A maker of medical handpieces bonds a thin precut film onto a small housing. Today it is done by hand: beads vary, films sit crooked and some lift before the adhesive sets. The maker needs a floor-standing film coating and dispensing machine that finds each part, lays the adhesive, places the film and holds it down warm.

One operator loads parts and films from the front. Work on one batch must go on while the next is loaded, and neither may have to wait for the other. A new needle must be usable without teaching positions again, and drips must not reach the parts. The operator needs a screen and keyboard within reach. Product tooling must come off for cleaning and go back in the same place.

| Subject | Target or limit |
|---|---|
| Volume | 10 machines a year |
| Batch | 5 housings, 67 × 27 × 23 mm high, corner radius 9 mm; 5 films up to 50 × 15 mm |
| Load | 8 kg per batch with its tooling; 6 kg of tools on the head |
| Travel speed | at least 400 mm/s level, 200 mm/s vertical |
| Needle repeatability | ±0.05 mm |
| Hold-down | at least 15 N on each film, at 50 °C |
| Adhesive | 30 ml barrels, 25 to 26 mm diameter, at 3 bar |
| Loading | parts 750 to 950 mm above the floor, at most 450 mm from the front |
| Space | 2,100 mm wide with screen and keyboard in any position, 1,700 mm deep, 2,200 mm high |
| Mass | at most 700 kg |
| Supplies | 230 V single phase, at most 2.5 kW; air at 0.5 MPa |
| Air over the parts | filtered to class H13 |
| Safety | ISO 13855 (guard distance), ISO 13854 (crushing gaps), IEC 60204-1 |

## Design

**Keeping loader and head independent**

1. *Two shuttles under a fixed bridge.* A turntable could carry two batches, but each turn moves both, so loader and head would wait for each other. A gantry over fixed batches would carry the head out over the operator's hands. I give each batch its own Y shuttle and keep the head on an X-Z bridge behind a guard.

2. *Travel follows from the stations.* A loaded shuttle is centred at y = −156. The needle works at y = 190 and the press at y = 395, so the farthest station needs 551 mm. I give Y 575 mm. Across, the head centre must go from −266 (needle at the left part's outer end) to +317 (camera over the right films). X has 700 mm, from −290 to +410. Z has 100 mm: the needle tip moves from 924 to 824 mm above the floor, and part tops stand at 848.

3. *Pressing gets its own station.* If the head held films down, it would stand idle while they set. A press behind the head frees it for the other shuttle.

**Moving fast without whipping the screws**

4. *Ball screws.* Belts are fast, but their stretch works against ±0.05 mm. X and Y use 16 × 10 screws. A 5 mm lead at the motor's 3,000 rpm gives only 250 mm/s. A 12 mm screw of X's length is limited by whirling to about 1,900 rpm, or 318 mm/s at a 10 mm lead. The 16 mm screw allows 2,740 rpm: 457 mm/s on X. The shorter Y screw reaches 500 mm/s. Z uses 12 × 5 and reaches 250 mm/s.

5. *Thrust has ample margin.* Thrust is 2π × torque × 0.9 / lead. Moving masses are estimates, and I allow 5 m/s² before friction and rotor inertia.

| Axis | Mass with payload | Needed | Motor | Rated thrust |
|---|---|---|---|---|
| X | 23 kg | 115 N | 400 W, 1.27 N·m | 718 N |
| Y | 14.5 kg | 73 N | 400 W, 1.27 N·m | 718 N |
| Z | 11 kg | 163 N, lifting | 200 W, 0.64 N·m | 724 N |

   Z has a 1.3 N·m brake, because the head would sink without power. Drives are limited to three times rated torque on X and Y, but twice on Z, whose bearings are smaller.

6. *Rails suit the overhang.* The tools hang about 200 mm ahead of X's rails, so 6 kg of payload alone puts 12 N·m on them. X and Z get two rails and four blocks each. A shuttle carries its load from above: the 157 N press acts 50 mm off centre, only 8 N·m. One 20 mm rail with two blocks carries it, and there is no second rail to align.

7. *A stiff beam on a flat bed.* The beam is 120 × 80 × 10 steel tube over a 1,000 mm span. With 34 kg at the middle it sags FL³/48EI = 334 × 1,000³ / (48 × 210,000 × 5.5 × 10⁶) ≈ 0.006 mm, without its twist. The bed is 20 mm aluminium tooling plate on seven pads, faced to one plane on the welded base.

**Placing one film and leaving the other four**

8. *Nests.* Five pockets of 68 × 28 mm leave 0.5 mm around a part. The camera corrects its position, but not the turn of about 1° that this play allows. They are 16 mm deep, so parts stand 7 mm proud. The head can't turn a film either: on a flat block, one laid down askew would go on askew. So each film lies in a pocket 1 mm deep with 0.2 mm around it, which allows a turn of half a degree. Midway the pocket widens to 22 mm for the 18 mm pad. The fixture sits one way round on two staggered dowels, with four captive M6 screws reached from above. Its vacuum tube and the two screws of its chain bracket are undone first.

9. *Unequal vacuum.* At 50 kPa the pad's 10 mm recess pulls 3.9 N, while the two 1.2 mm holes under a film pull 0.11 N. The block's vacuum can stay on while the pad takes one film. A saver valve at each place limits the leak once its film has gone.

10. *A sprung shoe for each film.* One rigid plate would press only the tallest part. At 0.5 MPa a 16 mm cylinder would give 100 N, or 20 N for each of five shoes, but only the 15 N asked for if friction takes a quarter. A 20 mm one gives 157 N: 31 N each, at half of their 5 mm float, and 24 N after such friction. With one part missing, four share the load at 39 N and the plate sinks 1 mm further at 7.4 N/mm. A distance sensor reads that. Each shoe has a 10 W heater, and a phenolic guide limits the heat that reaches the ram.

11. *Needle care between the shuttles.* Their plates leave 175 mm. A box there holds a purge cup, a tip sensor that finds each new needle, and a powered wiping tape.

**Hands at the loading gap**

12. *A light curtain instead of a shutter.* A shutter would have to open and close for every shuttle; the gap under the curtain still needs low gates that do so. The curtain stands 104 mm ahead of the head. The expected stop is 8 + 8 + 5 + 25 = 46 ms; 50 ms at 2 m/s needs 100 mm. Its lowest beam passes 6 mm over the nest-rail screws.

13. *Finger room and held buttons.* A 20 mm buffer right on Y's front end block would leave a finger 20 mm between carriage and block, and less once squashed, where ISO 13854 asks for 25 mm. So it stands on a 25 mm steel spacer. Even crushed flat it leaves 25 mm there, and 30 mm from the fixture plate to the front of the well. On the 195 mm nearest the console a shuttle moves only while both its start buttons are held. A large hand may span less than the 260 mm gap of ISO 13851, so each pair is 285 mm apart, with 263 mm between its 22 mm buttons.

14. *A door for cleaning.* It opens 70° on two 190 N gas springs. Their lever grows from 24 mm shut to 130 mm open, so the door, estimated at 12 kg, stays at both ends.

**Making ten a year**

- Screw module bases: one 6063 extrusion for all four, about 31 m a year. Rail and end-block seats are milled together; Z's walls are lowered from 75 to 59 mm.
- Carriages, end blocks, head plates and fixtures: milled 6061, left bare, but for the anodised nest rows and the powder-coated head plate. Plain pockets and drilled holes need no special tooling.
- Base, hood frame and bridge columns: sawn steel tube, welded. Bed pads, column feet and caps are faced after welding; the beam is a single tube with two milled faces.
- Skins: laser-cut and bent 1.5 mm DC01, powder coated. Thin sheet takes clinch nuts and the tubes of base and hood take rivet nuts.
- Film block: milled acetal. Windows: routed polycarbonate.
- Driver board: a small FR4 board switching the Z brake, valves, lamp and fans.
- Bought: servos, drives, rails, screws, bearings, cylinders, dispensing valve, camera, height sensor, safety parts, H13 filter and computer.

**Leads that move**

Two drag chains of 70 mm bend radius serve the head, then a hanging bundle follows Z. Each shuttle has one chain of 32 mm radius for its vacuum tube. Press cylinders stand still, so their air tubes don't flex with the shuttles.

**Assembly and service**

1. Weld, face and coat the base; fit feet, casters, backplate and bed.
2. Build each Y module with its fixture, the second parallel to the first, then presses and purge box.
3. Bolt on the bridge, build X, square it to the shuttles, then ream and dowel its feet.
4. Hang the saddle, Z and tools.
5. Fit electrics, legs and console.
6. Lower the welded hood over the bridge; add roof, filter, door, skins and screen.
7. Test the stops, set the air throttles and calibrate camera to needle.

Cabinet panels unlock and lift off at front and rear. Four screws release the filter box from the roof.

**Check against the brief**

| Target | Verdict |
|---|---|
| 10 a year | Met: the extrusion is the only shape needing its own die |
| Batch | Met for five housings, 67 × 27 mm in pockets of 68 × 28 mm, and five films of 50 × 15 mm on each shuttle; blocks for smaller films aren't in the model yet |
| Loads 8 and 6 kg | Drive thrust met; rail and bearing life to be confirmed with the makers |
| Speed | Met on X, 457 mm/s, and on Z, 250. Y reaches 500 now, but with the 104 mm more travel that its gate asks, whirling holds it to about 400, so its screw has to be checked |
| ±0.05 mm | To be tested |
| 15 N, 50 °C | To be tested: 31 N each at full pressure, and 24 N if friction takes a quarter, so that a part 1 mm lower than the others still gets 15 N; temperature likewise |
| Adhesive | Barrel met, collar 26.5 mm; 3 bar is regulated from 0.5 MPa |
| Loading | Met: part tops at 848 mm, farthest part edge about 395 mm from the front |
| Space | Width and height met: about 1,890 with the screen at its widest swing, and 1,920. Depth is 1,500 (1,575 with the door open), but 1,679 with the door open if the cabinet grows by the bridge's 104 mm, so it has to be checked again |
| 700 kg | Met by estimate, 600 kg; to be weighed |
| 2.5 kW | Not shown: 1,400 motors + 480 supplies + 235 computer, screen and fan = 2,115 W, mostly output, leaving 385 W for losses and motor peaks; the input over a cycle has to be worked out |
| Air at 0.5 MPa | Met on ratings; the pressure left at the cylinders under flow is to be tested |
| H13 air | Filter met; cleanliness at the parts to be tested |
| ISO 13855 | Missed below the curtain and for a shuttle moving ahead of it; distance to the head not shown, as 104 mm against 100 mm rests on an expected stop: the drives' braking time has to be worked out, then measured |
| ISO 13854 | Met for fingers at the front stop: with its buffer crushed flat, a shuttle leaves the spacer's 25 mm between carriage and end block, and 353 − 323 = 30 mm at the well's front. Missed on the buffer's own face, under the plate, where only the held buttons guard a finger: a shield has to be drawn |
| IEC 60204-1 | Main switch at 600 mm, the lowest allowed, so the feet mustn't be set lower than drawn; the rest to be tested |
| Loader and head independent | Each lane has its own shuttle and press; whether either waits depends on cycle and curing times, still to be worked out |
| New needle | The tip sensor is there to find it; to be tested |
| No drips on parts | Not shown: while the camera views a part, the needle hangs over its film. It needs a catch tray, or proof that it stays dry after wiping |
| Screen and keyboard | Both on a swing arm at the right; reach from the lanes to be tried |
| Tooling back in place | Dowel holes have 0.03 mm play; repeatability to be tested |

Weak spots still open:

- The curtain's field starts 83 mm above the deck so that shuttles can pass. A flat hand can reach under it unseen. The risk assessment must settle this before use. Fixed sheet must close the 163 mm from bed to field, with an interlocked gate for each lane that opens only while both its start buttons are held; that costs time at each change.
- Between 195 and 346 mm of travel, a shuttle projects ahead of the curtain with no button held. At least 250 mm remains to the well's front, but it can still strike a hand. The buttons must stay held until it has passed its gate. With its rear nest under the needle it stands at 242 mm, so bridge, presses and purge box must move back at least 104 mm for it to work behind the gate; the longer Y travel, its speed and the depth have to be worked out.
- The rest for test shots is outside the head's reach, so its cup is moved by hand. It stands 36 mm ahead of the curtain's field, clear of the line of the fixed sheet.
- The play of the film pockets has to be tested. With that of the nests, a film may sit about 1.6° askew; the buyer has yet to say how much is allowed, and less needs closer pockets. A film smaller than 50 × 15 mm lies loose in them, and needs a block with pockets of its own size.
- With Z on its upper buffer, only 7 mm remains under the motor cover. How far a hard stop squashes the buffer has to be worked out.

The model that follows has neither the fixed sheet with its gates, nor the shield at each shuttle's front buffer, nor bridge, presses and purge box moved back. All three hold up its release.

design.py (build123d, millimetres) builds the pieces and their assembly, and ends with product, the parts list, where each made piece names the folder of its shop programs. Part 1 of 5:

FILE: design.py
"""Film coating and dispensing machine: a fixed bridge with an X-Z head over two Y shuttles, in a glazed floor cabinet."""
import functools
import math
from collections import defaultdict, namedtuple
from contextlib import contextmanager

from build123d import *


# ---- Cabinet. The origin is on the floor, under the middle of the hood's front.
HALF, INNER = 650, 505  # outer and inner faces of legs and pillars
SKIN, BRACKET, CHEEK = 1.5, 2, 3  # sheet thicknesses
SEAM = 1
SILL, DECK, ROOF = 170, 800, 1670
LEG_FRONT, KNEE, PILLAR_DEPTH, REAR = -420, -190, 200, 980
LEG_RADIUS, HOOD_RADIUS = 40, 30
PILLAR_WIDTH, PILLAR_X = HALF - INNER, (HALF + INNER) / 2
FRAME_X, FRAME_REAR = HALF - SKIN, REAR - SKIN
WELL_LEFT, WELL_RIGHT, WELL_FRONT = -238, 378, -353  # a shuttle leaves 30 for a finger even with its buffer crushed flat, ISO 13854
DECK_FOOT, DECK_SCREW_X, DECK_SCREWS_Y = 20, 492, (-312, -25)
CONSOLE_BROW, CONSOLE_NOSE, CONSOLE_BOTTOM = (-380, DECK), (-410, 706), 648
BUTTON_PITCH, FIRST_BUTTON, STOP_X, BUTTON_DOWN = 95, -165, 427, 0.58  # 263 between a pair of start buttons, ISO 13851
BUTTON_HOLE, STOP_HOLE, LOCK_HOLE = 19.3, 22.4, 16.3
PANEL_SIZE, PANEL_Z, PANEL_LAP = (912, 318), 396, 15
BACK_PANEL_SIZE, BACK_PANEL_Z = (912, 394), 428  # a straight driver reaches all that is on the backplate
PULLS_X, PULL_DOWN, PULL_HOLE = (-216, 216), 54, (88, 48)
LOCKS_X, LOCK_DOWN, HOOKS_X = (-360, 0, 360), 34, (-417, 417)  # the hooks sit in the corners, so that the panel can't slide aside
PORT_Z, PORT_SIZE, PORT_DEPTH = 635, (58, 144), 20
HATCH_Y, HATCH_Z, HATCH_SIZE = -265, 385, (120, 320)
PILLAR_BUTTON_Z, CONTROLLER_Z, CONTROLLER_PITCH, ESD_Z = 1155, 1059, 51, 899
CURTAIN_Y, CURTAIN_Z, CURTAIN_LENGTH = 48, 858, 250  # 104 ahead of the head: a stop in 50 ms at 2 m/s, ISO 13855
FAN_AT, FAN_SCREWS = (770, 450), 105
MAIN_SWITCH, MAINS_GLAND, AIR_INLET, AIR_UNIT = (-530, 600), (-530, 300), (490, 590), (550, 470)  # on the rear wall
LEAD_HOLE, MONITOR_LEAD, CURTAIN_LEAD, FILTER_LEAD, FILTER_LEAD_Z = 20, (135, 925), (110, 750), (290, 335), 190
CONSOLE_WAY, CONSOLE_HOLE, REAR_PULL = (-290, 674), 30, (0, -298)
CONSOLE_SCREWS = [(-370, 775), (-350, 675), (-220, 675)]
HOSE_WAY_Y, HOSE_WAY_Z = 125, (980, 1480)  # the inner cheeks are cut back for the hoses of the head
TOWER_Y, TORCH_AT = 62, (533, -26)

# ---- Door, windows, roof
DOOR_HALF, DOOR_BOTTOM, DOOR_RIB, DOOR_OPEN = INNER - 2, 998, 30, 70
WINDOW_SIZE, WINDOW_Z, WINDOW_RADIUS, PANE, PANE_LAP = (844, 490), 1329, 18, 5, 28
WINDOW_STUDS_X, WINDOW_STUD_Z = (-390, -130, 130, 390), WINDOW_SIZE[1] / 2 + 15
HANDLE_SIZE, HANDLE_Z, HANDLE_POST_X, HANDLE_POST = (380, 26, 12), 1039, 134, 23
HINGE_X, HINGE_Y, HINGE_Z, HINGE_SCREW_Y = 350, PILLAR_DEPTH - 1, ROOF + 6, 21
STRUT_X, STRUT_FOOT, STRUT_HEAD = 484, (50, 1250), (140, 1560)
STRUT_PIN, STRUT_COLLAR, STRUT_JOURNAL, HINGE_BAR, HANDLE_POST_D = 9.9, 14, 8.4, 5, 20
DOOR_STOP_Z, DOOR_SWITCH_Z = 1155, 1205
SIDE_WINDOWS_Y, SIDE_WINDOW, BACK_WINDOW_Z, THIN_PANE = (400, 780), (200, 500), 1254, 4
REAR_DOOR_X, REAR_DOOR_Z, REAR_DOOR, REAR_WINDOW = 270, 1230, (490, 730), (364, 500)
FILTER_SIZE, FILTER_Y, FILTER_FLANGE = (540, 420, 214), 510, 20
SEAT_RAIL_X, SEAT_SCREWS_Y = 245, (-150, 0, 150)  # under the flanges of the HEPA filter

# ---- Monitor station
ARM_Y, ARM_Z, ARM_PIVOT = 135, 1035, 85
STATION_AT, STATION_TURN = (943, 66), -12
COLUMN_SIZE, COLUMN_Z, COLUMN_PORT_Z = (82, 40), (970, 1390), 1137
SCREEN_SIZE, SCREEN_Z, VESA = (516, 292), 1322, 100
TRAY_SIZE, TRAY_AT, TRAY_TILT = (442, 200, 13), (12, 1031), 7
TRAY_SUPPORT, ARM_PAD = 5, 8  # for 200 N on the tray's front edge
HOLDER_SIZE, HOLDER_Z = (78, 30, 83), 1069

# ---- Frames and bed
BASE_TUBE, BASE_WALL, HOOD_TUBE, HOOD_WALL = 60, 4, 40, 3
BED, BED_THICK, BED_HALF, BED_REAR, PAD, FOOT_PLATE, HOOD_FOOT = 720, 20, 600, 975, 12, 16, 8
BASE_TOP, BASE_FRONT = BED - BED_THICK - PAD, KNEE + SKIN
BASE_X, BASE_Y = FRAME_X - BASE_TUBE / 2, (BASE_FRONT + BASE_TUBE / 2, FRAME_REAR - BASE_TUBE / 2)
BASE_Z, BEARER_Y, MIDDLE_Y = (SILL + BASE_TUBE / 2, BASE_TOP - BASE_TUBE / 2), 70, 520
BASE_SPAN, BASE_DEPTH = 2 * BASE_X - BASE_TUBE, BASE_Y[1] - BASE_Y[0] - BASE_TUBE
HOOD_X, HOOD_Y = FRAME_X - HOOD_TUBE / 2, (PILLAR_DEPTH + HOOD_TUBE / 2, FRAME_REAR - HOOD_TUBE / 2)
POST_ROUND = 1.4  # a cheek runs this far on to meet the round corner of its post
HOOD_Z = (DECK, ROOF - SKIN - HOOD_TUBE / 2)
HOOD_SPAN, HOOD_DEPTH = 2 * HOOD_X - HOOD_TUBE, HOOD_Y[1] - HOOD_Y[0] - HOOD_TUBE
BED_PORTS, BED_PORT = [(-550, 860), (-115, 860), (255, 860), (550, 860), (-555, 150), (555, 150)], 50
BED_PADS = [(-200, BASE_Y[0]), (170, BASE_Y[0]), (-560, BEARER_Y), (560, BEARER_Y), (40, MIDDLE_Y), (-560, BASE_Y[1]), (560, BASE_Y[1])]
RAIL_SCREWS_X, HOOD_SCREWS_Y = (-450, 0, 450), (270, 590, 910)
FILTER_RAILS_Y = [FILTER_Y + side * (FILTER_SIZE[1] / 2 + 11) for side in (-1, 1)]
DRIVES_X, UPPER_ROW, LOWER_ROW, DIN_LENGTH = (-370, -290, -210, -130), 83, -120, 560  # on the backplate; the drives of Y2, Y1, Z, X
FOOT_X, FOOT_PLATES_Y, FOOT_SPREAD = 570, (-100, 735), 165  # the studs rise clear of the tubes
BACKPLATE_SIZE, BACKPLATE_Z = (960, 500), 432
BOARD_SIZE, BOARD_THICK, BOARD_HOLES, BOARD_HOLE = (100, 64), 1.6, (90, 54), 3.2
BOARD_SUPPLY, BOARD_INPUTS, BOARD_OUTPUTS = (-27, -25), (12, -25), [(x, 25) for x in (-27, -9, 9, 27)]  # screw terminals

# ---- Lanes, bridge and head
LANES, Y_START = (-115, 255), -321
BRIDGE_X, BRIDGE_SPAN, BRIDGE_Y, X_HEIGHT, X_START = 18, 1000, 410, 1152, 530
BEAM, BEAM_WALL, BEAM_SKIM = (80, 120, 1140), 10, 2
BRIDGE_TUBE, BRIDGE_WALL, BRIDGE_FOOT, BRIDGE_CAP, RIB = 80, 5, 13, 12, 10
HEAD_X, Z_START, SADDLE, PLATE = -25, 1010, 12, 10
HEAD_WIDTH, HEAD_HEIGHT, TOOL_REACH = 194, 340, 38  # tools stand this far ahead of the head plate
CAMERA_X, PAD_X, NEEDLE_X, NEEDLE_DROP = -28, 34, 67, 86  # from the foot of the head plate
CAMERA_MOUNT, CAMERA_Z, LIGHT_Z, SLIDE_Z, PAD_STROKE = (94, 36, 20), 142, 22, 114, 60
SADDLE_LEFT, SADDLE_RIGHT, SADDLE_PORT = -107, 165, (100, 342)
GAUGE_LEFT, GAUGE_Z, GAUGE_HEIGHT, GAUGE_DEPTH = 35, 366, 178, 86
PRESSURE_SWITCHES, REGULATORS = [(29, 152), (29, 103)], [(86, 152), (86, 103)]
BULKHEADS, GAUGE_PORT = [(29, 60), (29, 21)], (89, 41)
Z_COVER_Z, Z_COVER_HEIGHT, Z_COVER_DEPTH = 352, 161, 81
Chain = namedtuple("Chain", "width height radius pitch lower upper")
X_CHAIN, X_CHAINS_AT = Chain(30, 28, 70, 30, 510, 240), [(335, 431), (254, 467)]  # at full stroke the loop clears the side window by 5
BRIDGE_DUCT_X = -380
Y_CHAIN, Y_CHAIN_AT = Chain(24, 18, 32, 24, 180, 419), (87, 372)
CHAIN_END, CHAIN_END_RISE, CHAIN_END_SCREWS = 4, 5, (-26, -36)  # the bracket on a moving end

# ---- Fixtures and stations
FIXTURE, NEST_LENGTH, NEST_PITCH, NESTS, DOWEL = (195, 284), 280, 52, 5, 6
NEST_X, NEST_WIDTH, NEST_HEIGHT, NEST_RAIL, NEST_RAIL_CAP, NEST_RAIL_X = -50, 95, 24, (8, 33), (12, 6), 42.5
POCKET, POCKET_RADIUS, LEAD_IN, LEAD_IN_ANGLE = (68, 28, 16), 9, 1.5, 30
VACUUM_X, VACUUM_WIDTH, VACUUM_HEIGHT, VACUUM_SAVER = 34, 70, 20, 12
FILM_POCKET, PAD_ROOM = (50.4, 15.4, 1), 22  # for films of 50 x 15, and for the 18 mm pad that lifts them
PLACES = [NEST_PITCH * (k - (NESTS - 1) / 2) for k in range(NESTS)]
BETWEEN = [y + NEST_PITCH / 2 for y in PLACES[:-1]]
PRESS_X, PRESS_Y, PRESS_HEIGHT, PRESS_REACH, PRESS_STROKE = -152, 395, 258, 130, 10
CYLINDER_WIDTH, CYLINDER_HEIGHT, PRESS_PLATE, SHOE_HEIGHT, SHOE_THICK, PRESS_PAD = 36, 56, 8, 42, 16, 1
SHOE_GUIDE, SHOE_FLOAT, SHOE_PINS, RAM_SCREWS = 15, 5, 44, 62
Spring = namedtuple("Spring", "wire outer coils free fitted")
SHOE_SPRING = Spring(1.2, 9, 6, 21.7, SHOE_GUIDE + SHOE_FLOAT)  # 7.4 N/mm: 13 N at rest, 31 N at half its float
SHOULDER, SHOULDER_LENGTH, SHOULDER_THREAD = 6, 25, 9.5
PURGE_SIZE, PURGE_Y, STAND_AT, STAND, STAND_WALL = (72, 186, 138), 179, (55, -20), (80, 50, 60), 4
LANE_VALVES_AT = (36, 600)
WIPER_PLATE, REEL, REEL_AT, TAPE, TAPE_OUT = 5, 70, (-58, 98), (12, 0.3), 12  # on the right side of the purge box
ANVIL, TAKE_UP, TAKE_UP_LENGTH, TAKE_UP_AT, TIP_SENSOR_X = 16, 30, 20, (36, 48), 23
REEL_BRAKE = 6  # fitted height of the reel's wave washer

# ---- Screw modules. x runs from the idle end to the motor
Rail = namedtuple("Rail", "width height pitch screw screw_length sunk")
Guide = namedtuple("Guide", "width height length across along screw")
BallScrew = namedtuple("BallScrew", "d lead nut nut_length flange flats flange_thick circle screw stub groove clip")
Bearing = namedtuple("Bearing", "bore outside width")
MODULE_HALF, MODULE_WALL, MODULE_FLOOR, RAIL_SEAT, SEAT_HALF, BLOCK_HALF = 55, 4, 9, 8, 50.5, 50
WING_IN, WING_OUT, COVER_HALF, COVER_THICK, COVER_BEVEL = 39, 50, 37.5, 4, 2
WING_MIDDLE = (WING_IN + WING_OUT) / 2
IDLE_BLOCK, DRIVE_BLOCK, COVER_LEDGE, BUFFER, BUFFER_Y = 20, 40, 14, 20, 33
TRIP, OVERRUN, DOG = 2, 5, 22  # past the working stroke the limit switch trips, and then the carriage meets its buffer
HOUSING, SPIGOT, COUPLING, COUPLING_AT, LOCK_NUT = 62, 4, 36, 11, 8
SHIM, NIP = 0.5, 0.03  # the room for shims behind the fixed bearings, and how much thicker the pack is chosen
MOTOR, MOTOR_FLANGE, MOTOR_PILOT, MOTOR_CIRCLE, MOTOR_SHAFT = 60, 8, 50, 70, 14  # the usual 60 mm servo flange


class Module(namedtuple("Module", "stroke carriage axis rail rails guide guides screw fixed idle wing_screws dowels motor spacer", defaults=[0])):
    """spacer: stands behind the buffer at the idle end."""
    length = property(lambda m: IDLE_BLOCK + m.spacer + 2 * (BUFFER + OVERRUN) + m.carriage + m.stroke + DRIVE_BLOCK)
    first = property(lambda m: IDLE_BLOCK + m.spacer + BUFFER + OVERRUN + m.carriage / 2)
    seat = property(lambda m: RAIL_SEAT + m.guide.height)
    wall = property(lambda m: m.axis + m.screw.nut / 2 + 7)
    wing = property(lambda m: m.axis + HOUSING / 2 + 2)
    rail_length = property(lambda m: m.length - IDLE_BLOCK - DRIVE_BLOCK - 10)
    rib = property(lambda m: (m.rails[0] + m.rail.width / 2, m.rails[1] - m.rail.width / 2 if m.rails[1:] else 1.5 * m.rail.width))


SCREW_1610, SCREW_1205 = BallScrew(16, 10, 28, 47, 48, 40, 10, 38, 5, 10, 9.6, 1), BallScrew(12, 5, 24, 30, 40, 30, 10, 32, 4, 6, 5.7, 0.7)
B7001, B6000, B708, B626 = Bearing(12, 28, 16), Bearing(10, 26, 8), Bearing(8, 22, 14), Bearing(6, 19, 6)
X_AXIS = Module(700, 150, 54, Rail(15, 15, 60, 4, 16, 5.3), (-31.5, 31.5), Guide(34, 28, 61, 26, 26, 4), (-42, 42), SCREW_1610, B7001, B6000, 67, (-42, 42), 112)
Y_AXIS = Module(575, 190, 54, Rail(20, 15.5, 60, 5, 14, 8.5), (0,), Guide(42, 28, 69, 32, 32, 5), (-60, 15), SCREW_1610, B7001, B6000, BETWEEN[-1], (-52, 42), 112, 25)
Z_AXIS = Module(100, 110, 40, Rail(12, 8, 25, 3, 10, 4.5), (-34.5, 34.5), Guide(27, 13, 35, 20, 15, 3), (-28, 28), SCREW_1205, B708, B626, 47, (-12, 12), 128)
TOOL_Y = BRIDGE_Y - X_AXIS.wing - SADDLE - Z_AXIS.wing - PLATE - TOOL_REACH

# ---- Metric screws: pitch, clearance hole, counterbore, cap head, button head, key
Metric = namedtuple("Metric", "pitch clear counterbore cap button key")
METRIC = {3: Metric(0.5, 3.4, 6.5, 5.5, 5.7, 2.5), 4: Metric(0.7, 4.5, 8, 7, 7.6, 3), 5: Metric(0.8, 5.5, 9.5, 8.5, 9.5, 4),
          6: Metric(1, 6.6, 11, 10, 10.5, 5), 8: Metric(1.25, 9, 15, 13, 14, 6), 10: Metric(1.5, 11, 18, 16, 17.5, 8), 16: Metric(2, 17.5, 26, 24, 28, 14)}
CLINCH_NUTS = {3: (4.2, 6.3, 1.5), 4: (5.4, 7.9, 2), 5: (6.4, 8.7, 2), 6: (8.7, 11, 4)}  # hole, body, height
RIVET_NUTS = {5: (7, 12), 6: (9, 14)}  # hole, length

UP, DOWN, FRONT, BACK, LEFT, RIGHT = (0, 0, 1), (0, 0, -1), (0, -1, 0), (0, 1, 0), (-1, 0, 0), (1, 0, 0)
SIDES = {-1: LEFT, 1: RIGHT}
CUT = Mode.SUBTRACT
STEEL, SHEET, STAINLESS, GALVANISED = "mild steel S235", "steel DC01", "stainless steel 304", "galvanised steel DX51D"
ALLOY, PROFILE, BENT_ALLOY, ACETAL = "aluminium 6061-T6", "aluminium 6063-T6", "aluminium 5052-H32", "acetal (POM)"
WHITE, DARK, GREY, SILVER, BLACK = "#e6e5de paint", "#23272d paint", "#b4b5b2 paint", "aluminium", "black plastic"
BLACK_ANODISED, GREY_ANODISED = "#1b1c1e anodised", "#5c5e62 anodised"

# ======================================================================== Features
PIECES = {}
FIXING_HOLES = defaultdict(set)  # piece: (diameter, start, end), entered by the screws that pass through or go into it
THREADS = defaultdict(list)


def registered(**facts):
    """Enters make_<piece> in the parts list, and adds the holes of its fixings as its last feature."""
    def enter(function):
        key = function.__name__.removeprefix("make_")
        name = key.replace("_", " ").capitalize()
        THREADS[name] += facts.pop("threads", [])
        PIECES[name] = facts if "bought" in facts else {"folder": key, **facts}

        @functools.cache
        @functools.wraps(function)
        def drilled():
            blank = function()
            if not FIXING_HOLES[name]:
                return blank
            with BuildPart() as p:
                add(blank)
                add([cylinder(*hole) for hole in sorted(FIXING_HOLES[name])], mode=CUT)
            return p.part
        drilled.piece = name
        return drilled
    return enter


def made(material, finish):
    return registered(material=material, finish=finish)


def bought(what, finish, grams, **more):
    return registered(bought=what, finish=finish, grams=grams, **more)


def thread(male, d, pitch, start, end):
    """A thread between two points, or between two heights on the z axis."""
    start, end = (list(p) if isinstance(p, tuple) else [0, 0, p] for p in (start, end))
    return {"male": male, "d": d, "pitch": pitch, "from": start, "to": end}


def grid(across, along, x=0, y=0):
    """The corners of a rectangle about (x, y); two points if one side is 0."""
    return sorted({(x + i * across / 2, y + k * along / 2) for i in (-1, 1) for k in (-1, 1)})


def spaced(first, last, count):
    return [first + (last - first) * k / (count - 1) for k in range(count)]


def cylinder(d, start, end):
    run = Vector(end) - Vector(start)
    return Solid.make_cylinder(d / 2, run.length, Plane(start, z_dir=run))


def rod(d, start, end, mode=Mode.ADD):
    add(cylinder(d, start, end), mode=mode)


def disc(d, z0, z1, at=((0, 0),), mode=Mode.ADD):
    """Upright round bosses or holes."""
    with Locations(*[(x, y, (z0 + z1) / 2) for x, y in at]):
        Cylinder(d / 2, abs(z1 - z0), mode=mode)


def block(x0, x1, y0, y1, z0, z1, mode=Mode.ADD):
    with Locations(((x0 + x1) / 2, (y0 + y1) / 2, (z0 + z1) / 2)):
        Box(abs(x1 - x0), abs(y1 - y0), abs(z1 - z0), mode=mode)


def slab(size, z0, z1, radius=0, at=((0, 0),), mode=Mode.ADD, plane=Plane.XY):
    """Rectangular pads or pockets, with round corners if a radius is given."""
    with BuildSketch(plane.offset(z0)) as outline:
        with Locations(*at):
            RectangleRounded(*size[:2], radius) if radius else Rectangle(*size[:2])
    extrude(outline.sketch, z1 - z0, dir=plane.z_dir, mode=mode)


def hexagon(flats, z0, z1, mode=Mode.ADD):
    with BuildSketch(Plane.XY.offset(z0)) as outline:
        RegularPolygon(flats / 2, 6, major_radius=False)
    extrude(outline.sketch, z1 - z0, mode=mode)


def prism(corners, start, end, plane=Plane.XY, mode=Mode.ADD):
    """An outline of corners (u, v) or (u, v, radius), extruded along the plane's normal."""
    with BuildSketch(plane.offset(start)) as outline:
        Polygon(*[c[:2] for c in corners], align=None)
        for u, v, radius in (c for c in corners if len(c) > 2):
            fillet(outline.vertices().sort_by_distance((u, v, 0))[0], radius)
    extrude(outline.sketch, end - start, dir=plane.z_dir, mode=mode)


def folded(path, t, start, end, plane=Plane.XY):
    """Sheet folded along a path, the metal on its left. A corner's third number is its inside radius, else one thickness."""
    points = [Vector(*c[:2]) for c in path]
    runs = [(b - a).normalized() for a, b in zip(points, points[1:])]
    near, far = [], []
    for corner, point, before, after in zip(path, points, runs[:1] + runs, runs + runs[-1:]):
        across = point + Vector(UP).cross(before + after) * (t / (1 + before.dot(after)))
        turn, inside = before.cross(after).Z, corner[2] if len(corner) > 2 else t
        near.append((point.X, point.Y, inside + t * (turn > 0))[:3 if abs(turn) > 1e-6 else 2])
        far.append((across.X, across.Y, inside + t * (turn < 0))[:3 if abs(turn) > 1e-6 else 2])
    prism(near + far[::-1], start, end, plane)


def barbs(size, t):
    """Two spring catches on a square body, just behind a panel of thickness t."""
    for side in SIDES:
        edge = side * size[0] / 2
        prism([(edge - side, -t - 0.05), (edge + side * 0.8, -t - 0.05), (edge - side, -t - 8)], -6, 6, Plane.XZ)
        block(edge - side * 1.2, edge - side * 3, -7, 7, -0.5, -t - 14, CUT)
        for y in (-6.5, 6.5):
            block(edge + side, edge - side * 3, y - 0.5, y + 0.5, -0.5, -t - 14, CUT)


def plate(size, t, radius=0):
    with BuildPart() as p:
        slab(size, 0, t, radius)
    return p.part


def ring(outside, bore, height):
    with BuildPart() as p:
        disc(outside, 0, height)
        disc(bore, 0, height, mode=CUT)
    return p.part


def tube(side, wall, length):
    """Square steel tube along z, with a vent for welding."""
    with BuildPart() as p:
        slab((side, side), 0, length, wall + 2)
        slab((side - 2 * wall,) * 2, 0, length, 2, mode=CUT)
        rod(4, (0, 0, 110), (-side, 0, 110), CUT)
    return p.part


def tube_plug(size, wall):
    with BuildPart() as p:
        slab((size[0] - 1, size[1] - 1), 0, 4, wall + 2)
        slab((size[0] - 2 * wall, size[1] - 2 * wall), -10, 0, 2)
        slab((size[0] - 2 * wall - 5, size[1] - 2 * wall - 5), -10, 0, mode=CUT)
    return p.part


def panel_nut(d, flats, height=4):
    with BuildPart() as p:
        hexagon(flats, 0, height)
        disc(d, 0, height, mode=CUT)
    return p.part


def grommet(hole, t, bore):
    with BuildPart() as p:
        disc(hole + 5, 0, 2)
        disc(hole, -t, 0)
        disc(hole + 1.4, -t - 2, -t)
        disc(bore, -t - 2, 2, mode=CUT)
    return p.part


# ======================================================================== Standard parts
@functools.cache
def make_cap_screw(d, length):
    with BuildPart() as p:
        disc(METRIC[d].cap, 0, d)
        disc(d, -length, 0)
        hexagon(METRIC[d].key, 0.45 * d, d, CUT)
    return p.part


@functools.cache
def make_button_screw(d, length):
    rim, top = METRIC[d].button / 2, 0.55 * d
    with BuildPart() as p:
        with BuildSketch(Plane.XZ):
            with BuildLine():
                Polyline((0.42 * d, top), (0, top), (0, -length), (d / 2, -length), (d / 2, 0), (rim, 0), (rim, 0.08 * d))
                RadiusArc((0.42 * d, top), (rim, 0.08 * d), 1.1 * d)
            make_face()
        revolve(axis=Axis.Z)
        hexagon(0.62 * d, 0.2 * d, top, CUT)
    return p.part


@functools.cache
def make_clinch_nut(d):
    hole, body, height = CLINCH_NUTS[d]
    with BuildPart() as p:
        disc(body, 0, height)
        disc(hole, -0.9, 0)
        disc(d, -0.9, height, mode=CUT)
    return p.part


@functools.cache
def make_rivet_nut(d):
    """Its flush rim and the bulge that setting raises behind the wall are left out"""
    hole, length = RIVET_NUTS[d]
    with BuildPart() as p:
        disc(hole, -length, 0)
        disc(d, -length, 0, mode=CUT)
    return p.part


@registered(bought="ISO2338 6x16")
def make_dowel():
    with BuildPart() as p:
        disc(DOWEL, 0, 16)
        chamfer(p.edges().filter_by(GeomType.CIRCLE), 0.6)
    return p.part


@bought("shoulder screw ISO 7379 6 x 25, M5", "blackened steel", 9, threads=[thread(True, 5, 0.8, 0, -SHOULDER_THREAD)])
def make_shoulder_screw():
    with BuildPart() as p:
        disc(5, -SHOULDER_THREAD, 0)
        disc(SHOULDER, 0, SHOULDER_LENGTH)
        disc(10, SHOULDER_LENGTH, SHOULDER_LENGTH + 4.5)
        hexagon(3, SHOULDER_LENGTH + 2, SHOULDER_LENGTH + 4.5, CUT)
    return p.part


@registered(bought="ISO4026 M4x12")
def make_set_screw():
    with BuildPart() as p:
        disc(4, -12, 0)
        hexagon(2, -2.5, 0, CUT)
    return p.part


@bought("multi-turn wave spring washer 10 x 7, 4.4 N/mm, 7.9 mm free", "blackened steel", 0.4, material="spring steel")
def make_wave_washer():
    """Presses with 8 N, so that the tape motor can still draw the reel's last turns."""
    return ring(10, 7, REEL_BRAKE)


@registered(bought="ISO10511 M4")
def make_window_nut():
    """Locked by its insert, as threadlocker would crack the panes."""
    with BuildPart() as p:
        hexagon(7, 0, 3.2)
        disc(6.4, 3.2, 5)
        disc(4, 0, 5, mode=CUT)
    return p.part


@registered(bought="ISO4035 M8x1")
def make_sensor_nut():
    return panel_nut(8, 13)


@registered(bought="ISO4032 M16")
def make_foot_nut():
    return panel_nut(16, 24, 14.8)


# ======================================================================== Base frame and bed
@bought("ribbed end plug for 60 x 60 tube", BLACK, 18, material="PE")
def make_post_plug():
    return tube_plug((BASE_TUBE, BASE_TUBE), BASE_WALL)


@made(STEEL, WHITE)
def make_base_post():
    return tube(BASE_TUBE, BASE_WALL, BASE_TOP - SILL)


@made(STEEL, WHITE)
def make_base_side_rail():
    return tube(BASE_TUBE, BASE_WALL, BASE_DEPTH)


@made(STEEL, WHITE)
def make_base_cross_rail():
    return tube(BASE_TUBE, BASE_WALL, BASE_SPAN)


@made(STEEL, WHITE)
def make_base_tapped_rail():
    return tube(BASE_TUBE, BASE_WALL, BASE_SPAN)


@made(STEEL, WHITE)
def make_bed_pad():
    """All seven are faced to one plane on the welded base, and stay bare."""
    return plate((36, 36), PAD, 3)


@made(STEEL, WHITE)
def make_foot_plate():
    return plate((100, 470), FOOT_PLATE, 8)


@made(SHEET, WHITE)
def make_front_floor():
    return plate((BASE_SPAN - 20, MIDDLE_Y - BASE_Y[0]), BRACKET, 3)


@made(SHEET, WHITE)
def make_rear_floor():
    return plate((BASE_SPAN + 40, BASE_Y[1] - MIDDLE_Y - BASE_TUBE - 16), BRACKET, 3)


@bought("levelling foot M16 x 150, base 60, 10 kN", "zinc steel", 435, threads=[thread(True, 16, 2, 30, 180)])
def make_levelling_foot():
    with BuildPart() as p:
        disc(60, 0, 16)
        chamfer(p.edges().sort_by(Axis.Z)[-1], 9)
        hexagon(19, 16, 30)
        disc(16, 30, 180)
    return p.part


CASTER = "swivel caster, 120 mm polyurethane wheel, 300 kg"
CASTER_DROP, CASTER_TRAIL, CASTER_PLATE = 90, 35, 5


@bought(CASTER, "zinc steel", 600)
def make_caster_plate():
    with BuildPart() as p:
        slab((92, 124), -CASTER_PLATE, 0, 8)
        disc(70, -11, -CASTER_PLATE)  # ball race
        disc(16, -20, -11)  # king pin
        disc(26, -24, -20)
    return p.part


@bought(CASTER, "zinc steel", 600)
def make_caster_fork():
    with BuildPart() as p:
        prism([(28, -14), (-28, -14), (-CASTER_TRAIL - 18, -CASTER_DROP - 14, 10), (14 - CASTER_TRAIL, -CASTER_DROP - 14, 10)], -24, 24, Plane.YZ)
        block(-20, 20, -70, 50, -120, 0, CUT)
        disc(76, -19.95, -11.05)
        disc(16.08, -20, -11, mode=CUT)
        rod(12, (-27, -CASTER_TRAIL, -CASTER_DROP), (27, -CASTER_TRAIL, -CASTER_DROP))
    return p.part


@bought(CASTER, "#303030 plastic", 600)
def make_caster_wheel():
    with BuildPart() as p:
        rod(120, (-19.8, 0, 0), (19.8, 0, 0))
        fillet(p.edges().filter_by(GeomType.CIRCLE), 6)
        rod(12.1, (-20, 0, 0), (20, 0, 0), CUT)
    return p.part


@made(ALLOY, SILVER)
def make_bed_plate():
    """Stress-relieved tooling plate, sold with both faces milled flat and parallel within 0.1."""
    left, right, front = WELL_LEFT - 8, WELL_RIGHT + 8, WELL_FRONT + 3
    with BuildPart() as p:
        prism([(left, front, 5), (right, front, 5), (right, 4, 10), (BED_HALF, 4, 5), (BED_HALF, BED_REAR, 5),
               (-BED_HALF, BED_REAR, 5), (-BED_HALF, 4, 5), (left, 4, 10)], -BED_THICK, 0)
        disc(BED_PORT, -BED_THICK, 0, BED_PORTS, CUT)
    return p.part


@bought("cable grommet 50 x 20", "black rubber", 18, material="rubber")
def make_bed_grommet():
    return grommet(BED_PORT, BED_THICK, 44)


# ======================================================================== Screw modules, inside
def module_section(m):
    inside = MODULE_HALF - MODULE_WALL
    half = [(MODULE_HALF, 0), (MODULE_HALF, m.wall), (inside, m.wall), (inside, MODULE_FLOOR)]
    return half + [(-y, z) for y, z in reversed(half)]


def module_base(m):
    """One extrusion serves all axes. Its floor is milled flat for rails and end blocks, up to a rib whose flanks are the rails' datum."""
    with BuildPart() as p:
        prism(module_section(m), 0, m.length, Plane.YZ)
        block(0, m.length, -SEAT_HALF, SEAT_HALF, RAIL_SEAT, MODULE_FLOOR, CUT)
        block(IDLE_BLOCK + 5, m.length - DRIVE_BLOCK - 5, *m.rib, RAIL_SEAT, MODULE_FLOOR)
    return p.part


def module_cover(m):
    with BuildPart() as p:
        block(0, m.length - DRIVE_BLOCK + COVER_LEDGE - 1, -COVER_HALF, COVER_HALF, 0, COVER_THICK)
        chamfer(p.edges().filter_by(Axis.X).group_by(Axis.Z)[-1], COVER_BEVEL)
    return p.part


def rail_section(rail, play=0.0):
    out, waist, h = rail.width / 2 + play, 0.37 * rail.width + play, rail.height
    half = [(out, 0), (out, 0.3 * h + play), (waist, 0.42 * h + play), (waist, 0.62 * h - play), (out, 0.74 * h - play), (out, h + play)]
    return half + [(-y, z) for y, z in reversed(half)]


def profile_rail(m):
    with BuildPart() as p:
        prism(rail_section(m.rail), -m.rail_length / 2, m.rail_length / 2, Plane.YZ)
    return p.part


def guide_block(m):
    g, under = m.guide, 0.32 * m.rail.height
    with BuildPart() as p:
        slab((g.along + 3 * g.screw, g.width), under, g.height)
        slab((g.length, g.width - 1), under, g.height - 1)  # end caps with wipers
        prism(rail_section(m.rail, 0.03), -g.length, g.length, Plane.YZ, CUT)
    return p.part


def carriage(m):
    """Its origin is on the screw's axis. Two wings rise beside the cover; the first rail's blocks lie against a shoulder below."""
    end, shoulder = m.carriage / 2, m.rails[0] + m.guide.width / 2
    with BuildPart() as p:
        block(-end, end, -WING_OUT, WING_OUT, m.seat - m.axis, m.wing - m.axis)
        block(-end, end, shoulder, -shoulder - 1 if m.rails[1:] else WING_OUT, m.seat - m.axis - 2, m.seat - m.axis)
        block(-end, end, -WING_IN, WING_IN, m.wall - m.axis - 2, m.wing, CUT)
        rod(m.screw.d + 2, (-end, 0, 0), (end, 0, 0), CUT)
        rod(m.screw.nut + 0.2, (end - m.screw.nut_length - 1, 0, 0), (end, 0, 0), CUT)
    return p.part


def ball_screw(m):
    """Along z, with the maker's standard machined ends."""
    shoulder = m.length - SPIGOT - m.fixed.width
    with BuildPart() as p:
        disc(m.idle.bore, 0.5, 2.9 - m.screw.clip)
        disc(m.screw.groove, 0.5, 3)  # DIN 471 groove
        disc(m.idle.bore, 3, m.idle.width + 3)
        disc(m.screw.d, m.idle.width + 3, shoulder)
        disc(m.fixed.bore, shoulder, m.length + 8)
        disc(m.screw.stub, m.length + 8, m.length + COUPLING_AT + 14)
    return p.part


def ball_nut(s):
    with BuildPart() as p:
        disc(s.flange, 0, s.flange_thick)
        slab((s.flange, s.flats), 0, s.flange_thick, mode=Mode.INTERSECT)
        disc(s.nut, -s.nut_length, 0)
        disc(s.d + 0.1, -s.nut_length, s.flange_thick, mode=CUT)
    return p.part


def idle_block(m):
    with BuildPart() as p:
        block(0, IDLE_BLOCK, -BLOCK_HALF, BLOCK_HALF, RAIL_SEAT - m.axis, m.wall - m.axis)
        rod(m.idle.outside, (0, 0, 0), (m.idle.width + 4, 0, 0), CUT)
        rod(m.idle.outside - 4, (0, 0, 0), (IDLE_BLOCK, 0, 0), CUT)
        chamfer(p.edges().filter_by(GeomType.CIRCLE).sort_by(Axis.X)[0], 0.5)
    return p.part


def drive_block(m):
    with BuildPart() as p:
        block(-DRIVE_BLOCK, 0, -BLOCK_HALF, BLOCK_HALF, RAIL_SEAT - m.axis, HOUSING / 2)
        block(-DRIVE_BLOCK, COVER_LEDGE - DRIVE_BLOCK, -BLOCK_HALF, BLOCK_HALF, m.wall - m.axis, HOUSING, CUT)
        rod(m.fixed.outside, (-SPIGOT - m.fixed.width, 0, 0), (0, 0, 0), CUT)
        rod(m.fixed.outside - 4, (-DRIVE_BLOCK, 0, 0), (0, 0, 0), CUT)
        chamfer(p.edges().filter_by(GeomType.CIRCLE).sort_by(Axis.X)[-1], 0.5)
    return p.part


def motor_housing(m):
    """Its spigot clamps the outer rings through the shims. A key reaches the coupling's screws through the side."""
    with BuildPart() as p:
        slab((HOUSING, HOUSING), 0, HOUSING, 3)
        disc(m.fixed.outside - 0.08, SHIM - SPIGOT, 0)
        disc(m.fixed.outside - 4, -SPIGOT, HOUSING, mode=CUT)
        disc(40, 8, HOUSING, mode=CUT)
        disc(MOTOR_PILOT, HOUSING - 4, HOUSING, mode=CUT)
        rod(30, (0, 0, COUPLING_AT + COUPLING / 2), (HOUSING, 0, COUPLING_AT + COUPLING / 2), CUT)
    return p.part


def servo(m):
    a, b = MOTOR / 2, 12
    with BuildPart() as p:
        slab((MOTOR, MOTOR), 0, MOTOR_FLANGE, 3)
        disc(MOTOR_PILOT - 0.04, -3, 0)
        prism([(a, -b), (a, b), (b, a), (-b, a), (-a, b), (-a, -b), (-b, -a), (b, -a)], MOTOR_FLANGE, m.motor - 26)
        disc(54, m.motor - 26, m.motor)  # encoder
        block(a - 1, a + 12, -10, 10, m.motor - 56, m.motor - 34)  # power and brake plug
        block(a - 6, a + 10, -9, 9, m.motor - 22, m.motor - 4)  # encoder plug
        disc(MOTOR_SHAFT + 0.1, -3, m.motor - 28, mode=CUT)
        disc(33, 11.9, 68.1, mode=CUT)
    return p.part


def servo_rotor():
    with BuildPart() as p:
        disc(MOTOR_SHAFT, -30, 80)
        disc(32, 12, 68)
    return p.part


def coupling(s):
    with BuildPart() as p:
        disc(32, 0, 14)
        disc(26, 14, COUPLING - 14)  # disc pack
        disc(32, COUPLING - 14, COUPLING)
        disc(s.stub, 0, COUPLING / 2, mode=CUT)
        disc(MOTOR_SHAFT, COUPLING / 2, COUPLING, mode=CUT)
        for z in (0, COUPLING - 12):
            block(-0.5, 0.5, 0, 17, z, z + 12, CUT)
    return p.part


def circlip(screw):
    with BuildPart() as p:
        add(ring(1.4 * screw.groove, screw.groove, screw.clip))
        block(-0.6, 0.6, 0, screw.groove, 0, screw.clip, CUT)
    return p.part


def lock_nut(b):
    """Square, with a nose that bears on the inner ring alone."""
    with BuildPart() as p:
        slab((b.bore + 5, b.bore + 5), 1, LOCK_NUT, 3)
        disc(b.bore + 4, 0, 1)
        disc(b.bore, 0, LOCK_NUT, mode=CUT)
    return p.part


def bearing_cap(b):
    with BuildPart() as p:
        disc(b.outside + 3, -1, 0)
        add(ring(b.outside + 0.1, b.outside - 3, 2.7))
    return p.part


def race(b, outer):
    split = b.bore + 0.32 * (b.outside - b.bore)
    return ring(b.outside, split + 0.1, b.width) if outer else ring(split, b.bore, b.width)


def screw_unit(m):
    return f"ball screw {m.screw.d} x {m.screw.lead}, C5, {m.length + 24} long, with flanged nut"


def screw_thread(m):
    return [thread(True, m.fixed.bore, 1, m.length - SPIGOT - 2, m.length + 8)]


SERVO_400 = "AC servo motor 400 W 200 V 2.8 A, 1.27 N m, 3000 rpm, 17 bit absolute encoder"
SERVO_200 = "AC servo motor 200 W 200 V 1.6 A, 0.64 N m, 3000 rpm, 17 bit absolute encoder, 24 V brake 1.3 N m"
PAIR_7001, PAIR_708 = "angular contact ball bearing pair 7001 DB 12x28x16", "angular contact ball bearing pair 708 DB 8x22x14"


@made(PROFILE, SILVER)
def make_x_base():
    return module_base(X_AXIS)


@made(PROFILE, GREY_ANODISED)
def make_x_cover():
    return module_cover(X_AXIS)


@made(ALLOY, SILVER)
def make_x_carriage():
    return carriage(X_AXIS)


@bought("linear guide profile rail HGR15, size 15, 890 long", "steel", 1290)
def make_x_rail():
    return profile_rail(X_AXIS)


@bought("linear guide block HGH15CA, size 15", "steel", 180)
def make_x_guide_block():
    return guide_block(X_AXIS)


@bought(screw_unit(X_AXIS), "steel", 1450, threads=screw_thread(X_AXIS))
def make_x_ball_screw():
    return ball_screw(X_AXIS)


@bought(screw_unit(X_AXIS), "steel", 260)
def make_x_ball_nut():
    return ball_nut(X_AXIS.screw)


@made(PROFILE, SILVER)
def make_y_base():
    return module_base(Y_AXIS)


@made(PROFILE, GREY_ANODISED)
def make_y_cover():
    return module_cover(Y_AXIS)


@made(ALLOY, SILVER)
def make_y_carriage():
    return carriage(Y_AXIS)


@bought("linear guide profile rail EGR20, size 20, 830 long", "steel", 1720)
def make_y_rail():
    return profile_rail(Y_AXIS)


@bought("linear guide block EGH20CA, size 20", "steel", 240)
def make_y_guide_block():
    return guide_block(Y_AXIS)


@bought(screw_unit(Y_AXIS), "steel", 1360, threads=screw_thread(Y_AXIS))
def make_y_ball_screw():
    return ball_screw(Y_AXIS)


@bought(screw_unit(Y_AXIS), "steel", 260)
def make_y_ball_nut():
    return ball_nut(Y_AXIS.screw)


@made(PROFILE, SILVER)
def make_z_base():
    return module_base(Z_AXIS)


@made(PROFILE, GREY_ANODISED)
def make_z_cover():
    return module_cover(Z_AXIS)


@made(ALLOY, SILVER)
def make_z_carriage():
    return carriage(Z_AXIS)


@bought("linear guide profile rail MGNR12, size 12, 250 long", "steel", 160)
def make_z_rail():
    return profile_rail(Z_AXIS)


@bought("linear guide block MGN12C, size 12", "steel", 35)
def make_z_guide_block():
    return guide_block(Z_AXIS)


@bought(screw_unit(Z_AXIS), "steel", 260, threads=screw_thread(Z_AXIS))
def make_z_ball_screw():
    return ball_screw(Z_AXIS)


@bought(screw_unit(Z_AXIS), "steel", 130)
def make_z_ball_nut():
    return ball_nut(Z_AXIS.screw)


@made(ALLOY, SILVER)
def make_main_idle_block():
    return idle_block(X_AXIS)


@made(ALLOY, SILVER)
def make_main_drive_block():
    return drive_block(X_AXIS)


@made(ALLOY, SILVER)
def make_main_coupling_housing():
    return motor_housing(X_AXIS)


@bought(PAIR_7001, "steel", 30)
def make_main_fixed_bearing_outer():
    return race(X_AXIS.fixed, True)


@bought(PAIR_7001, "steel", 14)
def make_main_fixed_bearing_inner():
    return race(X_AXIS.fixed, False)


@bought("shim rings DIN 988 20 x 28, a pack chosen to measure", "steel", 1.2, material="spring steel")
def make_main_bearing_shim():
    return ring(X_AXIS.fixed.outside - 0.1, 20, SHIM + NIP)


@registered(bought="BEARING 6000")
def make_main_idle_bearing_outer():
    return race(X_AXIS.idle, True)


@registered(bought="BEARING 6000")
def make_main_idle_bearing_inner():
    return race(X_AXIS.idle, False)


@bought("push-in cap for a 26 mm bore", BLACK, 1, material="PE")
def make_main_dust_cap():
    return bearing_cap(X_AXIS.idle)


@bought("circlip DIN 471 10 x 1", "blackened steel", 0.4, material="spring steel")
def make_main_circlip():
    return circlip(X_AXIS.screw)


@bought("bearing lock nut M12 x 1 with set screw", "blackened steel", 8, threads=[thread(False, 12, 1, 0, LOCK_NUT)])
def make_main_lock_nut():
    return lock_nut(X_AXIS.fixed)


@bought("disc coupling 32 x 36 with clamp hubs, bores 10 and 14, 6 N m", SILVER, 60)
def make_main_coupling():
    return coupling(X_AXIS.screw)


@bought(SERVO_400, "#26272a paint", 950)
def make_main_servo_motor():
    return servo(X_AXIS)


@bought(SERVO_400, "steel", 400)
def make_main_servo_rotor():
    return servo_rotor()


@made(ALLOY, SILVER)
def make_z_idle_block():
    return idle_block(Z_AXIS)


@made(ALLOY, SILVER)
def make_z_drive_block():
    return drive_block(Z_AXIS)


@made(ALLOY, SILVER)
def make_z_coupling_housing():
    return motor_housing(Z_AXIS)


@bought(PAIR_708, "steel", 17)
def make_z_fixed_bearing_outer():
    return race(Z_AXIS.fixed, True)


@bought(PAIR_708, "steel", 7)
def make_z_fixed_bearing_inner():
    return race(Z_AXIS.fixed, False)


@bought("shim rings DIN 988 16 x 22, a pack chosen to measure", "steel", 0.7, material="spring steel")
def make_z_bearing_shim():
    return ring(Z_AXIS.fixed.outside - 0.1, 16, SHIM + NIP)


@registered(bought="BEARING 626")
def make_z_idle_bearing_outer():
    return race(Z_AXIS.idle, True)


@registered(bought="BEARING 626")
def make_z_idle_bearing_inner():
    return race(Z_AXIS.idle, False)


@bought("push-in cap for a 19 mm bore", BLACK, 0.7, material="PE")
def make_z_dust_cap():
    return bearing_cap(Z_AXIS.idle)


@bought("circlip DIN 471 6 x 0.7", "blackened steel", 0.1, material="spring steel")
def make_z_circlip():
    return circlip(Z_AXIS.screw)


@bought("bearing lock nut M8 x 1 with set screw", "blackened steel", 4, threads=[thread(False, 8, 1, 0, LOCK_NUT)])
def make_z_lock_nut():
    return lock_nut(Z_AXIS.fixed)


@bought("disc coupling 32 x 36 with clamp hubs, bores 6 and 14, 6 N m", SILVER, 60)
def make_z_coupling():
    return coupling(Z_AXIS.screw)


@bought(SERVO_200, "#26272a paint", 1000)
def make_z_servo_motor():
    return servo(Z_AXIS)


@bought(SERVO_200, "steel", 400)
def make_z_servo_rotor():
    return servo_rotor()


@made(STEEL, "zinc steel")
def make_switch_dog():
    return plate((DOG, 9), 15)


@bought("inductive proximity switch 24 V NPN, 12 mm square, range 4 mm, home or limit switch", BLACK, 20)
def make_axis_switch():
    with BuildPart() as p:
        slab((12, 28), 0, 12, 1, [(0, -14)])
    return p.part


@bought("inductive safety switch 24 V, two channels, range 5 mm on aluminium", BLACK, 50)
def make_zone_switch():
    """Sees the fixture plate on the last 195 of its way to the console."""
    return plate((50, 24), 12, 2)


@bought("urethane buffer 14 x 20, M5 stud", "#c8701e rubber", 6, material="TPU", threads=[thread(True, 5, 0.8, 0, -8)])
def make_buffer():
    with BuildPart() as p:
        disc(14, 0, BUFFER)
        disc(5, -8, 0)
    return p.part


@bought("hexagon spacer M5 x 25, male and female", "zinc steel", 16, threads=[thread(True, 5, 0.8, 0, -8)])
def make_buffer_spacer():
    """Keeps room for a finger at Y's front end block, even with the buffer crushed flat."""
    with BuildPart() as p:
        hexagon(10, 0, Y_AXIS.spacer)
        disc(5, -8, 0)
    return p.part


MOTOR_COVER = (-MODULE_HALF, MODULE_HALF + 20)  # wider beside the plugs, for the bends of their leads


@made(STAINLESS, "stainless steel")
def make_y_motor_cover():
    (a, b), h = MOTOR_COVER, 90
    with BuildPart() as p:
        folded([(b + 18, SKIN), (b, SKIN), (b, h), (a, h), (a, SKIN), (a - 18, SKIN)], SKIN, 0, 210, Plane.YZ)
    return p.part


def drag_chain(c):
    """The origin is under the middle of the bend. Its last link is pinned in the bracket on the carriage, and it rolls with that."""
    outer, inner = c.radius + c.height / 2, c.radius - c.height / 2
    with BuildPart() as p:
        for wall, mode in ((0, Mode.ADD), (2.5, CUT)):
            with BuildSketch(Plane.XZ):
                with Locations((0, outer)):
                    Circle(outer - wall)
                    Circle(inner + wall, mode=CUT)
                    Rectangle(outer, 2 * outer, align=(Align.MAX, Align.CENTER), mode=CUT)
                for run, z in ((c.lower, outer - c.radius), (c.upper, outer + c.radius)):
                    with Locations((-run / 2, z)):
                        Rectangle(run, c.height - 2 * wall)
            extrude(amount=c.width / 2 - wall, both=True, mode=mode)
        links = [Pos(-x, 0, outer + side * c.radius) for run, side in ((c.lower, -1), (c.upper, 1)) for x in range(c.pitch, run, c.pitch)]
        links += [Pos(0, 0, outer) * Rot(0, a, 0) * Pos(0, 0, c.radius) for a in spaced(18, 162, round(math.pi * c.radius / c.pitch))]
        with Locations(*links):
            Box(0.4 * c.pitch, c.width - 7, c.height + 4, mode=CUT)
        block(-c.lower - 28, -c.lower, -c.width / 2, c.width / 2, 0, 2.5)  # fixed end bracket
    return p.part


def chain_end(c):
    """A clevis over the last link. The origin is on its seat, over the chain's end. The link's pins are left out"""
    with BuildPart() as p:
        block(CHAIN_END_SCREWS[-1] - 6, c.pitch / 2, -c.width / 2 - 2.5, c.width / 2 + 2.5, -CHAIN_END_RISE - c.height, 0)
        block(-50, c.pitch, -c.width / 2 - 0.5, c.width / 2 + 0.5, -50, -CHAIN_END, CUT)
        block(-50, -8, -c.width, c.width, -50, -CHAIN_END, CUT)
    return p.part


@bought("moving end bracket for a 30 mm drag chain", "blackened steel", 80)
def make_x_chain_end():
    return chain_end(X_CHAIN)


@bought("moving end bracket for a 24 mm drag chain", "blackened steel", 60)
def make_y_chain_end():
    return chain_end(Y_CHAIN)


@bought("cable drag chain 23 x 25, R70, with fixed end bracket", BLACK, 520, material="PA6-GF30")
def make_x_drag_chain():
    return drag_chain(X_CHAIN)


@bought("cable drag chain 13 x 19, R32, with fixed end bracket", BLACK, 170, material="PA6-GF30")
def make_y_drag_chain():
    return drag_chain(Y_CHAIN)


def duct(size, length, slotted):
    """Trunking along y, with a hole in its lid over each fixing screw."""
    with BuildPart() as p:
        slab((size[0], length), 0, size[1])
        slab((size[0] - 4, length), 2, size[1] - 2, mode=CUT)
        disc(11, 3, size[1], grid(0, length - 40), CUT)
        if slotted:
            slab((size[0], 7), 8, size[1] - 5, at=[(0, y) for y in range(40 - length // 2, length // 2 - 39, 20)], mode=CUT)
    return p.part


@bought("cable trunking 30 x 28, 330 long", BLACK, 110, material="PVC")
def make_bridge_duct():
    return duct((30, 28), 330, False)


@bought("slotted wiring duct 40 x 40, 760 long", "#8c9096 plastic", 330, material="PVC")
def make_wiring_duct():
    return duct((40, 40), 760, True)


# ======================================================================== Bridge
BEAM_UNDER = X_HEIGHT - BEAM[1] / 2 + BEAM_SKIM
COLUMN_LENGTH = BEAM_UNDER - BRIDGE_CAP - BED - BRIDGE_FOOT  # feet and caps are faced on the welded pair, and their seats stay bare


@made(STEEL, GREY)
def make_column_foot():
    return plate((160, 150), BRIDGE_FOOT, 4)


@made(STEEL, GREY)
def make_bridge_column():
    return tube(BRIDGE_TUBE, BRIDGE_WALL, COLUMN_LENGTH)


@made(STEEL, GREY)
def make_column_rib():
    with BuildPart() as p:
        prism([(0, 0), (34, 0), (34, 8), (8, 90), (0, 90)], -RIB / 2, RIB / 2)
    return p.part


@made(STEEL, GREY)
def make_column_cap():
    return plate((140, BRIDGE_TUBE), BRIDGE_CAP, 4)


@bought("ribbed end plug for 120 x 80 tube", BLACK, 44, material="PE")
def make_beam_plug():
    return tube_plug(BEAM, BEAM_WALL)


@made(STEEL, GREY)
def make_bridge_beam():
    """Along z. The face toward -x is milled flat for the X module, and that toward -y square to it for the columns; the seats stay bare."""
    with BuildPart() as p:
        slab(BEAM, 0, BEAM[2], BEAM_WALL + 2)
        slab((BEAM[0] - 2 * BEAM_WALL, BEAM[1] - 2 * BEAM_WALL), 0, BEAM[2], 2, mode=CUT)
        block(-BEAM[0], BEAM_SKIM - BEAM[0] / 2, -BEAM[1], BEAM[1], 0, BEAM[2], CUT)
        block(-BEAM[0], BEAM[0], -BEAM[1], BEAM_SKIM - BEAM[1] / 2, 0, BEAM[2], CUT)
    return p.part

@made(STAINLESS, "stainless steel")
def make_chain_trough():
    with BuildPart() as p:
        folded([(-39, 12), (-39, 0), (39, 0), (39, 30)], SKIN, -BEAM[2] / 2, BEAM[2] / 2, Plane.YZ)
    return p.part


# ======================================================================== Head. Plates stand in x and y, with z toward the operator
@made(ALLOY, SILVER)
def make_saddle():
    with BuildPart() as p:
        prism([(-80, 0, 4), (80, 0, 4), (80, 200, 12), (135, 220, 4), (135, 305, 12), (SADDLE_RIGHT, 345, 4), (SADDLE_RIGHT, 505, 4),
               (SADDLE_LEFT, 505, 4), (SADDLE_LEFT, 355, 4), (-80, 335, 12)], -SADDLE, 0)
        disc(40, -SADDLE, 0, [SADDLE_PORT], CUT)
        slab((200, 56), -SADDLE, 0, 10, [(30, 455)], CUT)  # lightening window
    return p.part


@made(BENT_ALLOY, SILVER)
def make_chain_bracket():
    with BuildPart() as p:
        folded([(0, 31), (0, 0), (162, 0)], CHEEK, -105, 65, Plane.YZ)
    return p.part


@made(BENT_ALLOY, "#85878a paint")
def make_z_motor_cover():
    left = SADDLE_LEFT - BRACKET
    with BuildPart() as p:
        folded([(GAUGE_LEFT - SEAM, Z_COVER_DEPTH), (left, Z_COVER_DEPTH), (left, -SADDLE)], BRACKET, -Z_COVER_HEIGHT, 0, Plane.XZ)
        slab((60, 40), Z_COVER_DEPTH - 5, Z_COVER_DEPTH, 19, [(-63, 31)], CUT)
    return p.part


@made(BENT_ALLOY, GREY)
def make_gauge_panel():
    right = SADDLE_RIGHT + BRACKET - GAUGE_LEFT
    with BuildPart() as p:
        folded([(right, -GAUGE_DEPTH - SADDLE), (right, 0), (0, 0), (0, -14)], BRACKET, -GAUGE_HEIGHT, 0, Plane.XZ)
        slab((27.4, 27.4), -BRACKET, 0, at=PRESSURE_SWITCHES, mode=CUT)
        disc(STOP_HOLE, -BRACKET, 0, REGULATORS, CUT)
        disc(12.3, -BRACKET, 0, BULKHEADS, CUT)
        disc(BED_PORT, -BRACKET, 0, [GAUGE_PORT], CUT)
    return p.part


@bought("digital pressure switch 24 V, 30 mm, with panel clips", "#3c3e42 plastic", 45, material="ABS")
def make_pressure_switch():
    with BuildPart() as p:
        slab((33, 33), 0, 6, 2)
        slab((23, 15), 5.4, 6, at=[(0, 4)], mode=CUT)
        slab((6, 4), 6, 6.8, at=[(x, -10) for x in (-9, 0, 9)])
        slab((27, 27), -28, 0)
        barbs((27, 27), BRACKET)
    return p.part


@bought("precision air regulator 0.7 MPa with backflow, panel mount M22", "#a9abae plastic", 110, threads=[thread(True, 22, 1, -1, 7)])
def make_regulator():
    with BuildPart() as p:
        disc(21, 7, 20)
        chamfer(p.edges().sort_by(Axis.Z)[-1], 2)
        disc(22, -BRACKET, 7)
        slab((32, 32), -46, -BRACKET, 4)
    return p.part


@bought("panel nut M22 x 1", "#8a8c90 plastic", 5, threads=[thread(False, 22, 1, 0, 4)])
def make_large_panel_nut():
    return panel_nut(22, 27)


@bought("bulkhead push-in fitting M12", "nickel", 14, threads=[thread(True, 12, 1, 0, -16)])
def make_bulkhead_fitting():
    with BuildPart() as p:
        hexagon(15, 0, 5)
        disc(12, -16, 10)
        disc(4, -16, 10, mode=CUT)
    return p.part


@bought("panel nut M12 x 1", "nickel", 3, threads=[thread(False, 12, 1, 0, 4)])
def make_bulkhead_nut():
    return panel_nut(12, 15)


@bought("cable grommet 50 x 2", "black rubber", 8, material="rubber")
def make_head_grommet():
    return grommet(BED_PORT, BRACKET, 44)


@bought("laser sensor amplifier 24 V 2 W", "#b8babc plastic", 70)
def make_sensor_amplifier():
    with BuildPart() as p:
        slab((56, 45), 0, 4, 2)
        slab((42, 30), 4, 20, 2)
        slab((34, 12), 19.4, 20, mode=CUT)
    return p.part


@made(ALLOY, "#dcdddd paint")
def make_head_plate():
    with BuildPart() as p:
        slab((HEAD_WIDTH, HEAD_HEIGHT), -PLATE, 0, 5, [(0, HEAD_HEIGHT / 2)])
    return p.part


@made(ALLOY, SILVER)
def make_camera_mount():
    return plate(CAMERA_MOUNT, CAMERA_MOUNT[2])


@bought("GigE camera 5 MP 24 V 3 W, separate supply socket, with C-mount lens and adapter plate", "#2a2b2d paint", 210)
def make_camera():
    axis = TOOL_REACH - CAMERA_MOUNT[2]
    with BuildPart() as p:
        slab((62, 30), 0, 4, 2)
        block(-14.5, 14.5, 2, 46, axis - 14.5, axis + 14.5)
        rod(27, (0, -78, axis), (0, 2, axis))
        rod(32, (0, -66, axis), (0, -26, axis))
    return p.part


@made(STAINLESS, "stainless steel")
def make_camera_shroud():
    a, depth, facet = CAMERA_MOUNT[0] / 2 + SKIN, 76, 14
    with BuildPart() as p:
        folded([(a, 1), (a, depth - facet), (a - facet, depth), (facet - a, depth), (-a, depth - facet), (-a, 1)], SKIN, -21, 130, Plane.XZ)
    return p.part


@made(BENT_ALLOY, SILVER)
def make_light_bracket():
    with BuildPart() as p:
        folded([(0, 70), (0, 0), (26, 0)], BRACKET, -32, 32, Plane.YZ)
        rod(34, (0, 0, TOOL_REACH), (0, BRACKET, TOOL_REACH), CUT)
    return p.part


@bought("LED ring light 24 V 4 W, 66 mm", "#2a2b2d paint", 90, material=ALLOY)
def make_ring_light():
    return ring(66, 32, 20)


@bought("laser height sensor 24 V 1 W", BLACK, 60)
def make_height_sensor():
    with BuildPart() as p:
        slab((44, 53), 0, 22, 4, [(15, 0)])
    return p.part


AIR_SLIDE = "pneumatic slide table, cylinder bore 10, stroke 60, 0.5 MPa, with reed position switches"
SLIDE_PORTS = (14, 36)  # both lie at the upper end of its right side, above the valve mount and behind the syringe


@bought(AIR_SLIDE, SILVER, 130, threads=[thread(False, 5, 0.8, (10, y, 10), (5.5, y, 10)) for y in SLIDE_PORTS])
def make_pad_slide():
    with BuildPart() as p:
        slab((20, 100), 0, 20, 1)
        rod(10.1, (0, -30, 11), (0, PAD_STROKE - 24, 11), CUT)
        rod(4.1, (0, -50, 11), (0, 0, 11), CUT)
        prism([(-3, 20), (3, 20), (5, 24), (-5, 24)], -40, 50, Plane.XZ)
        for y in SLIDE_PORTS:
            rod(5, (10, y, 10), (5.5, y, 10), CUT)
    return p.part
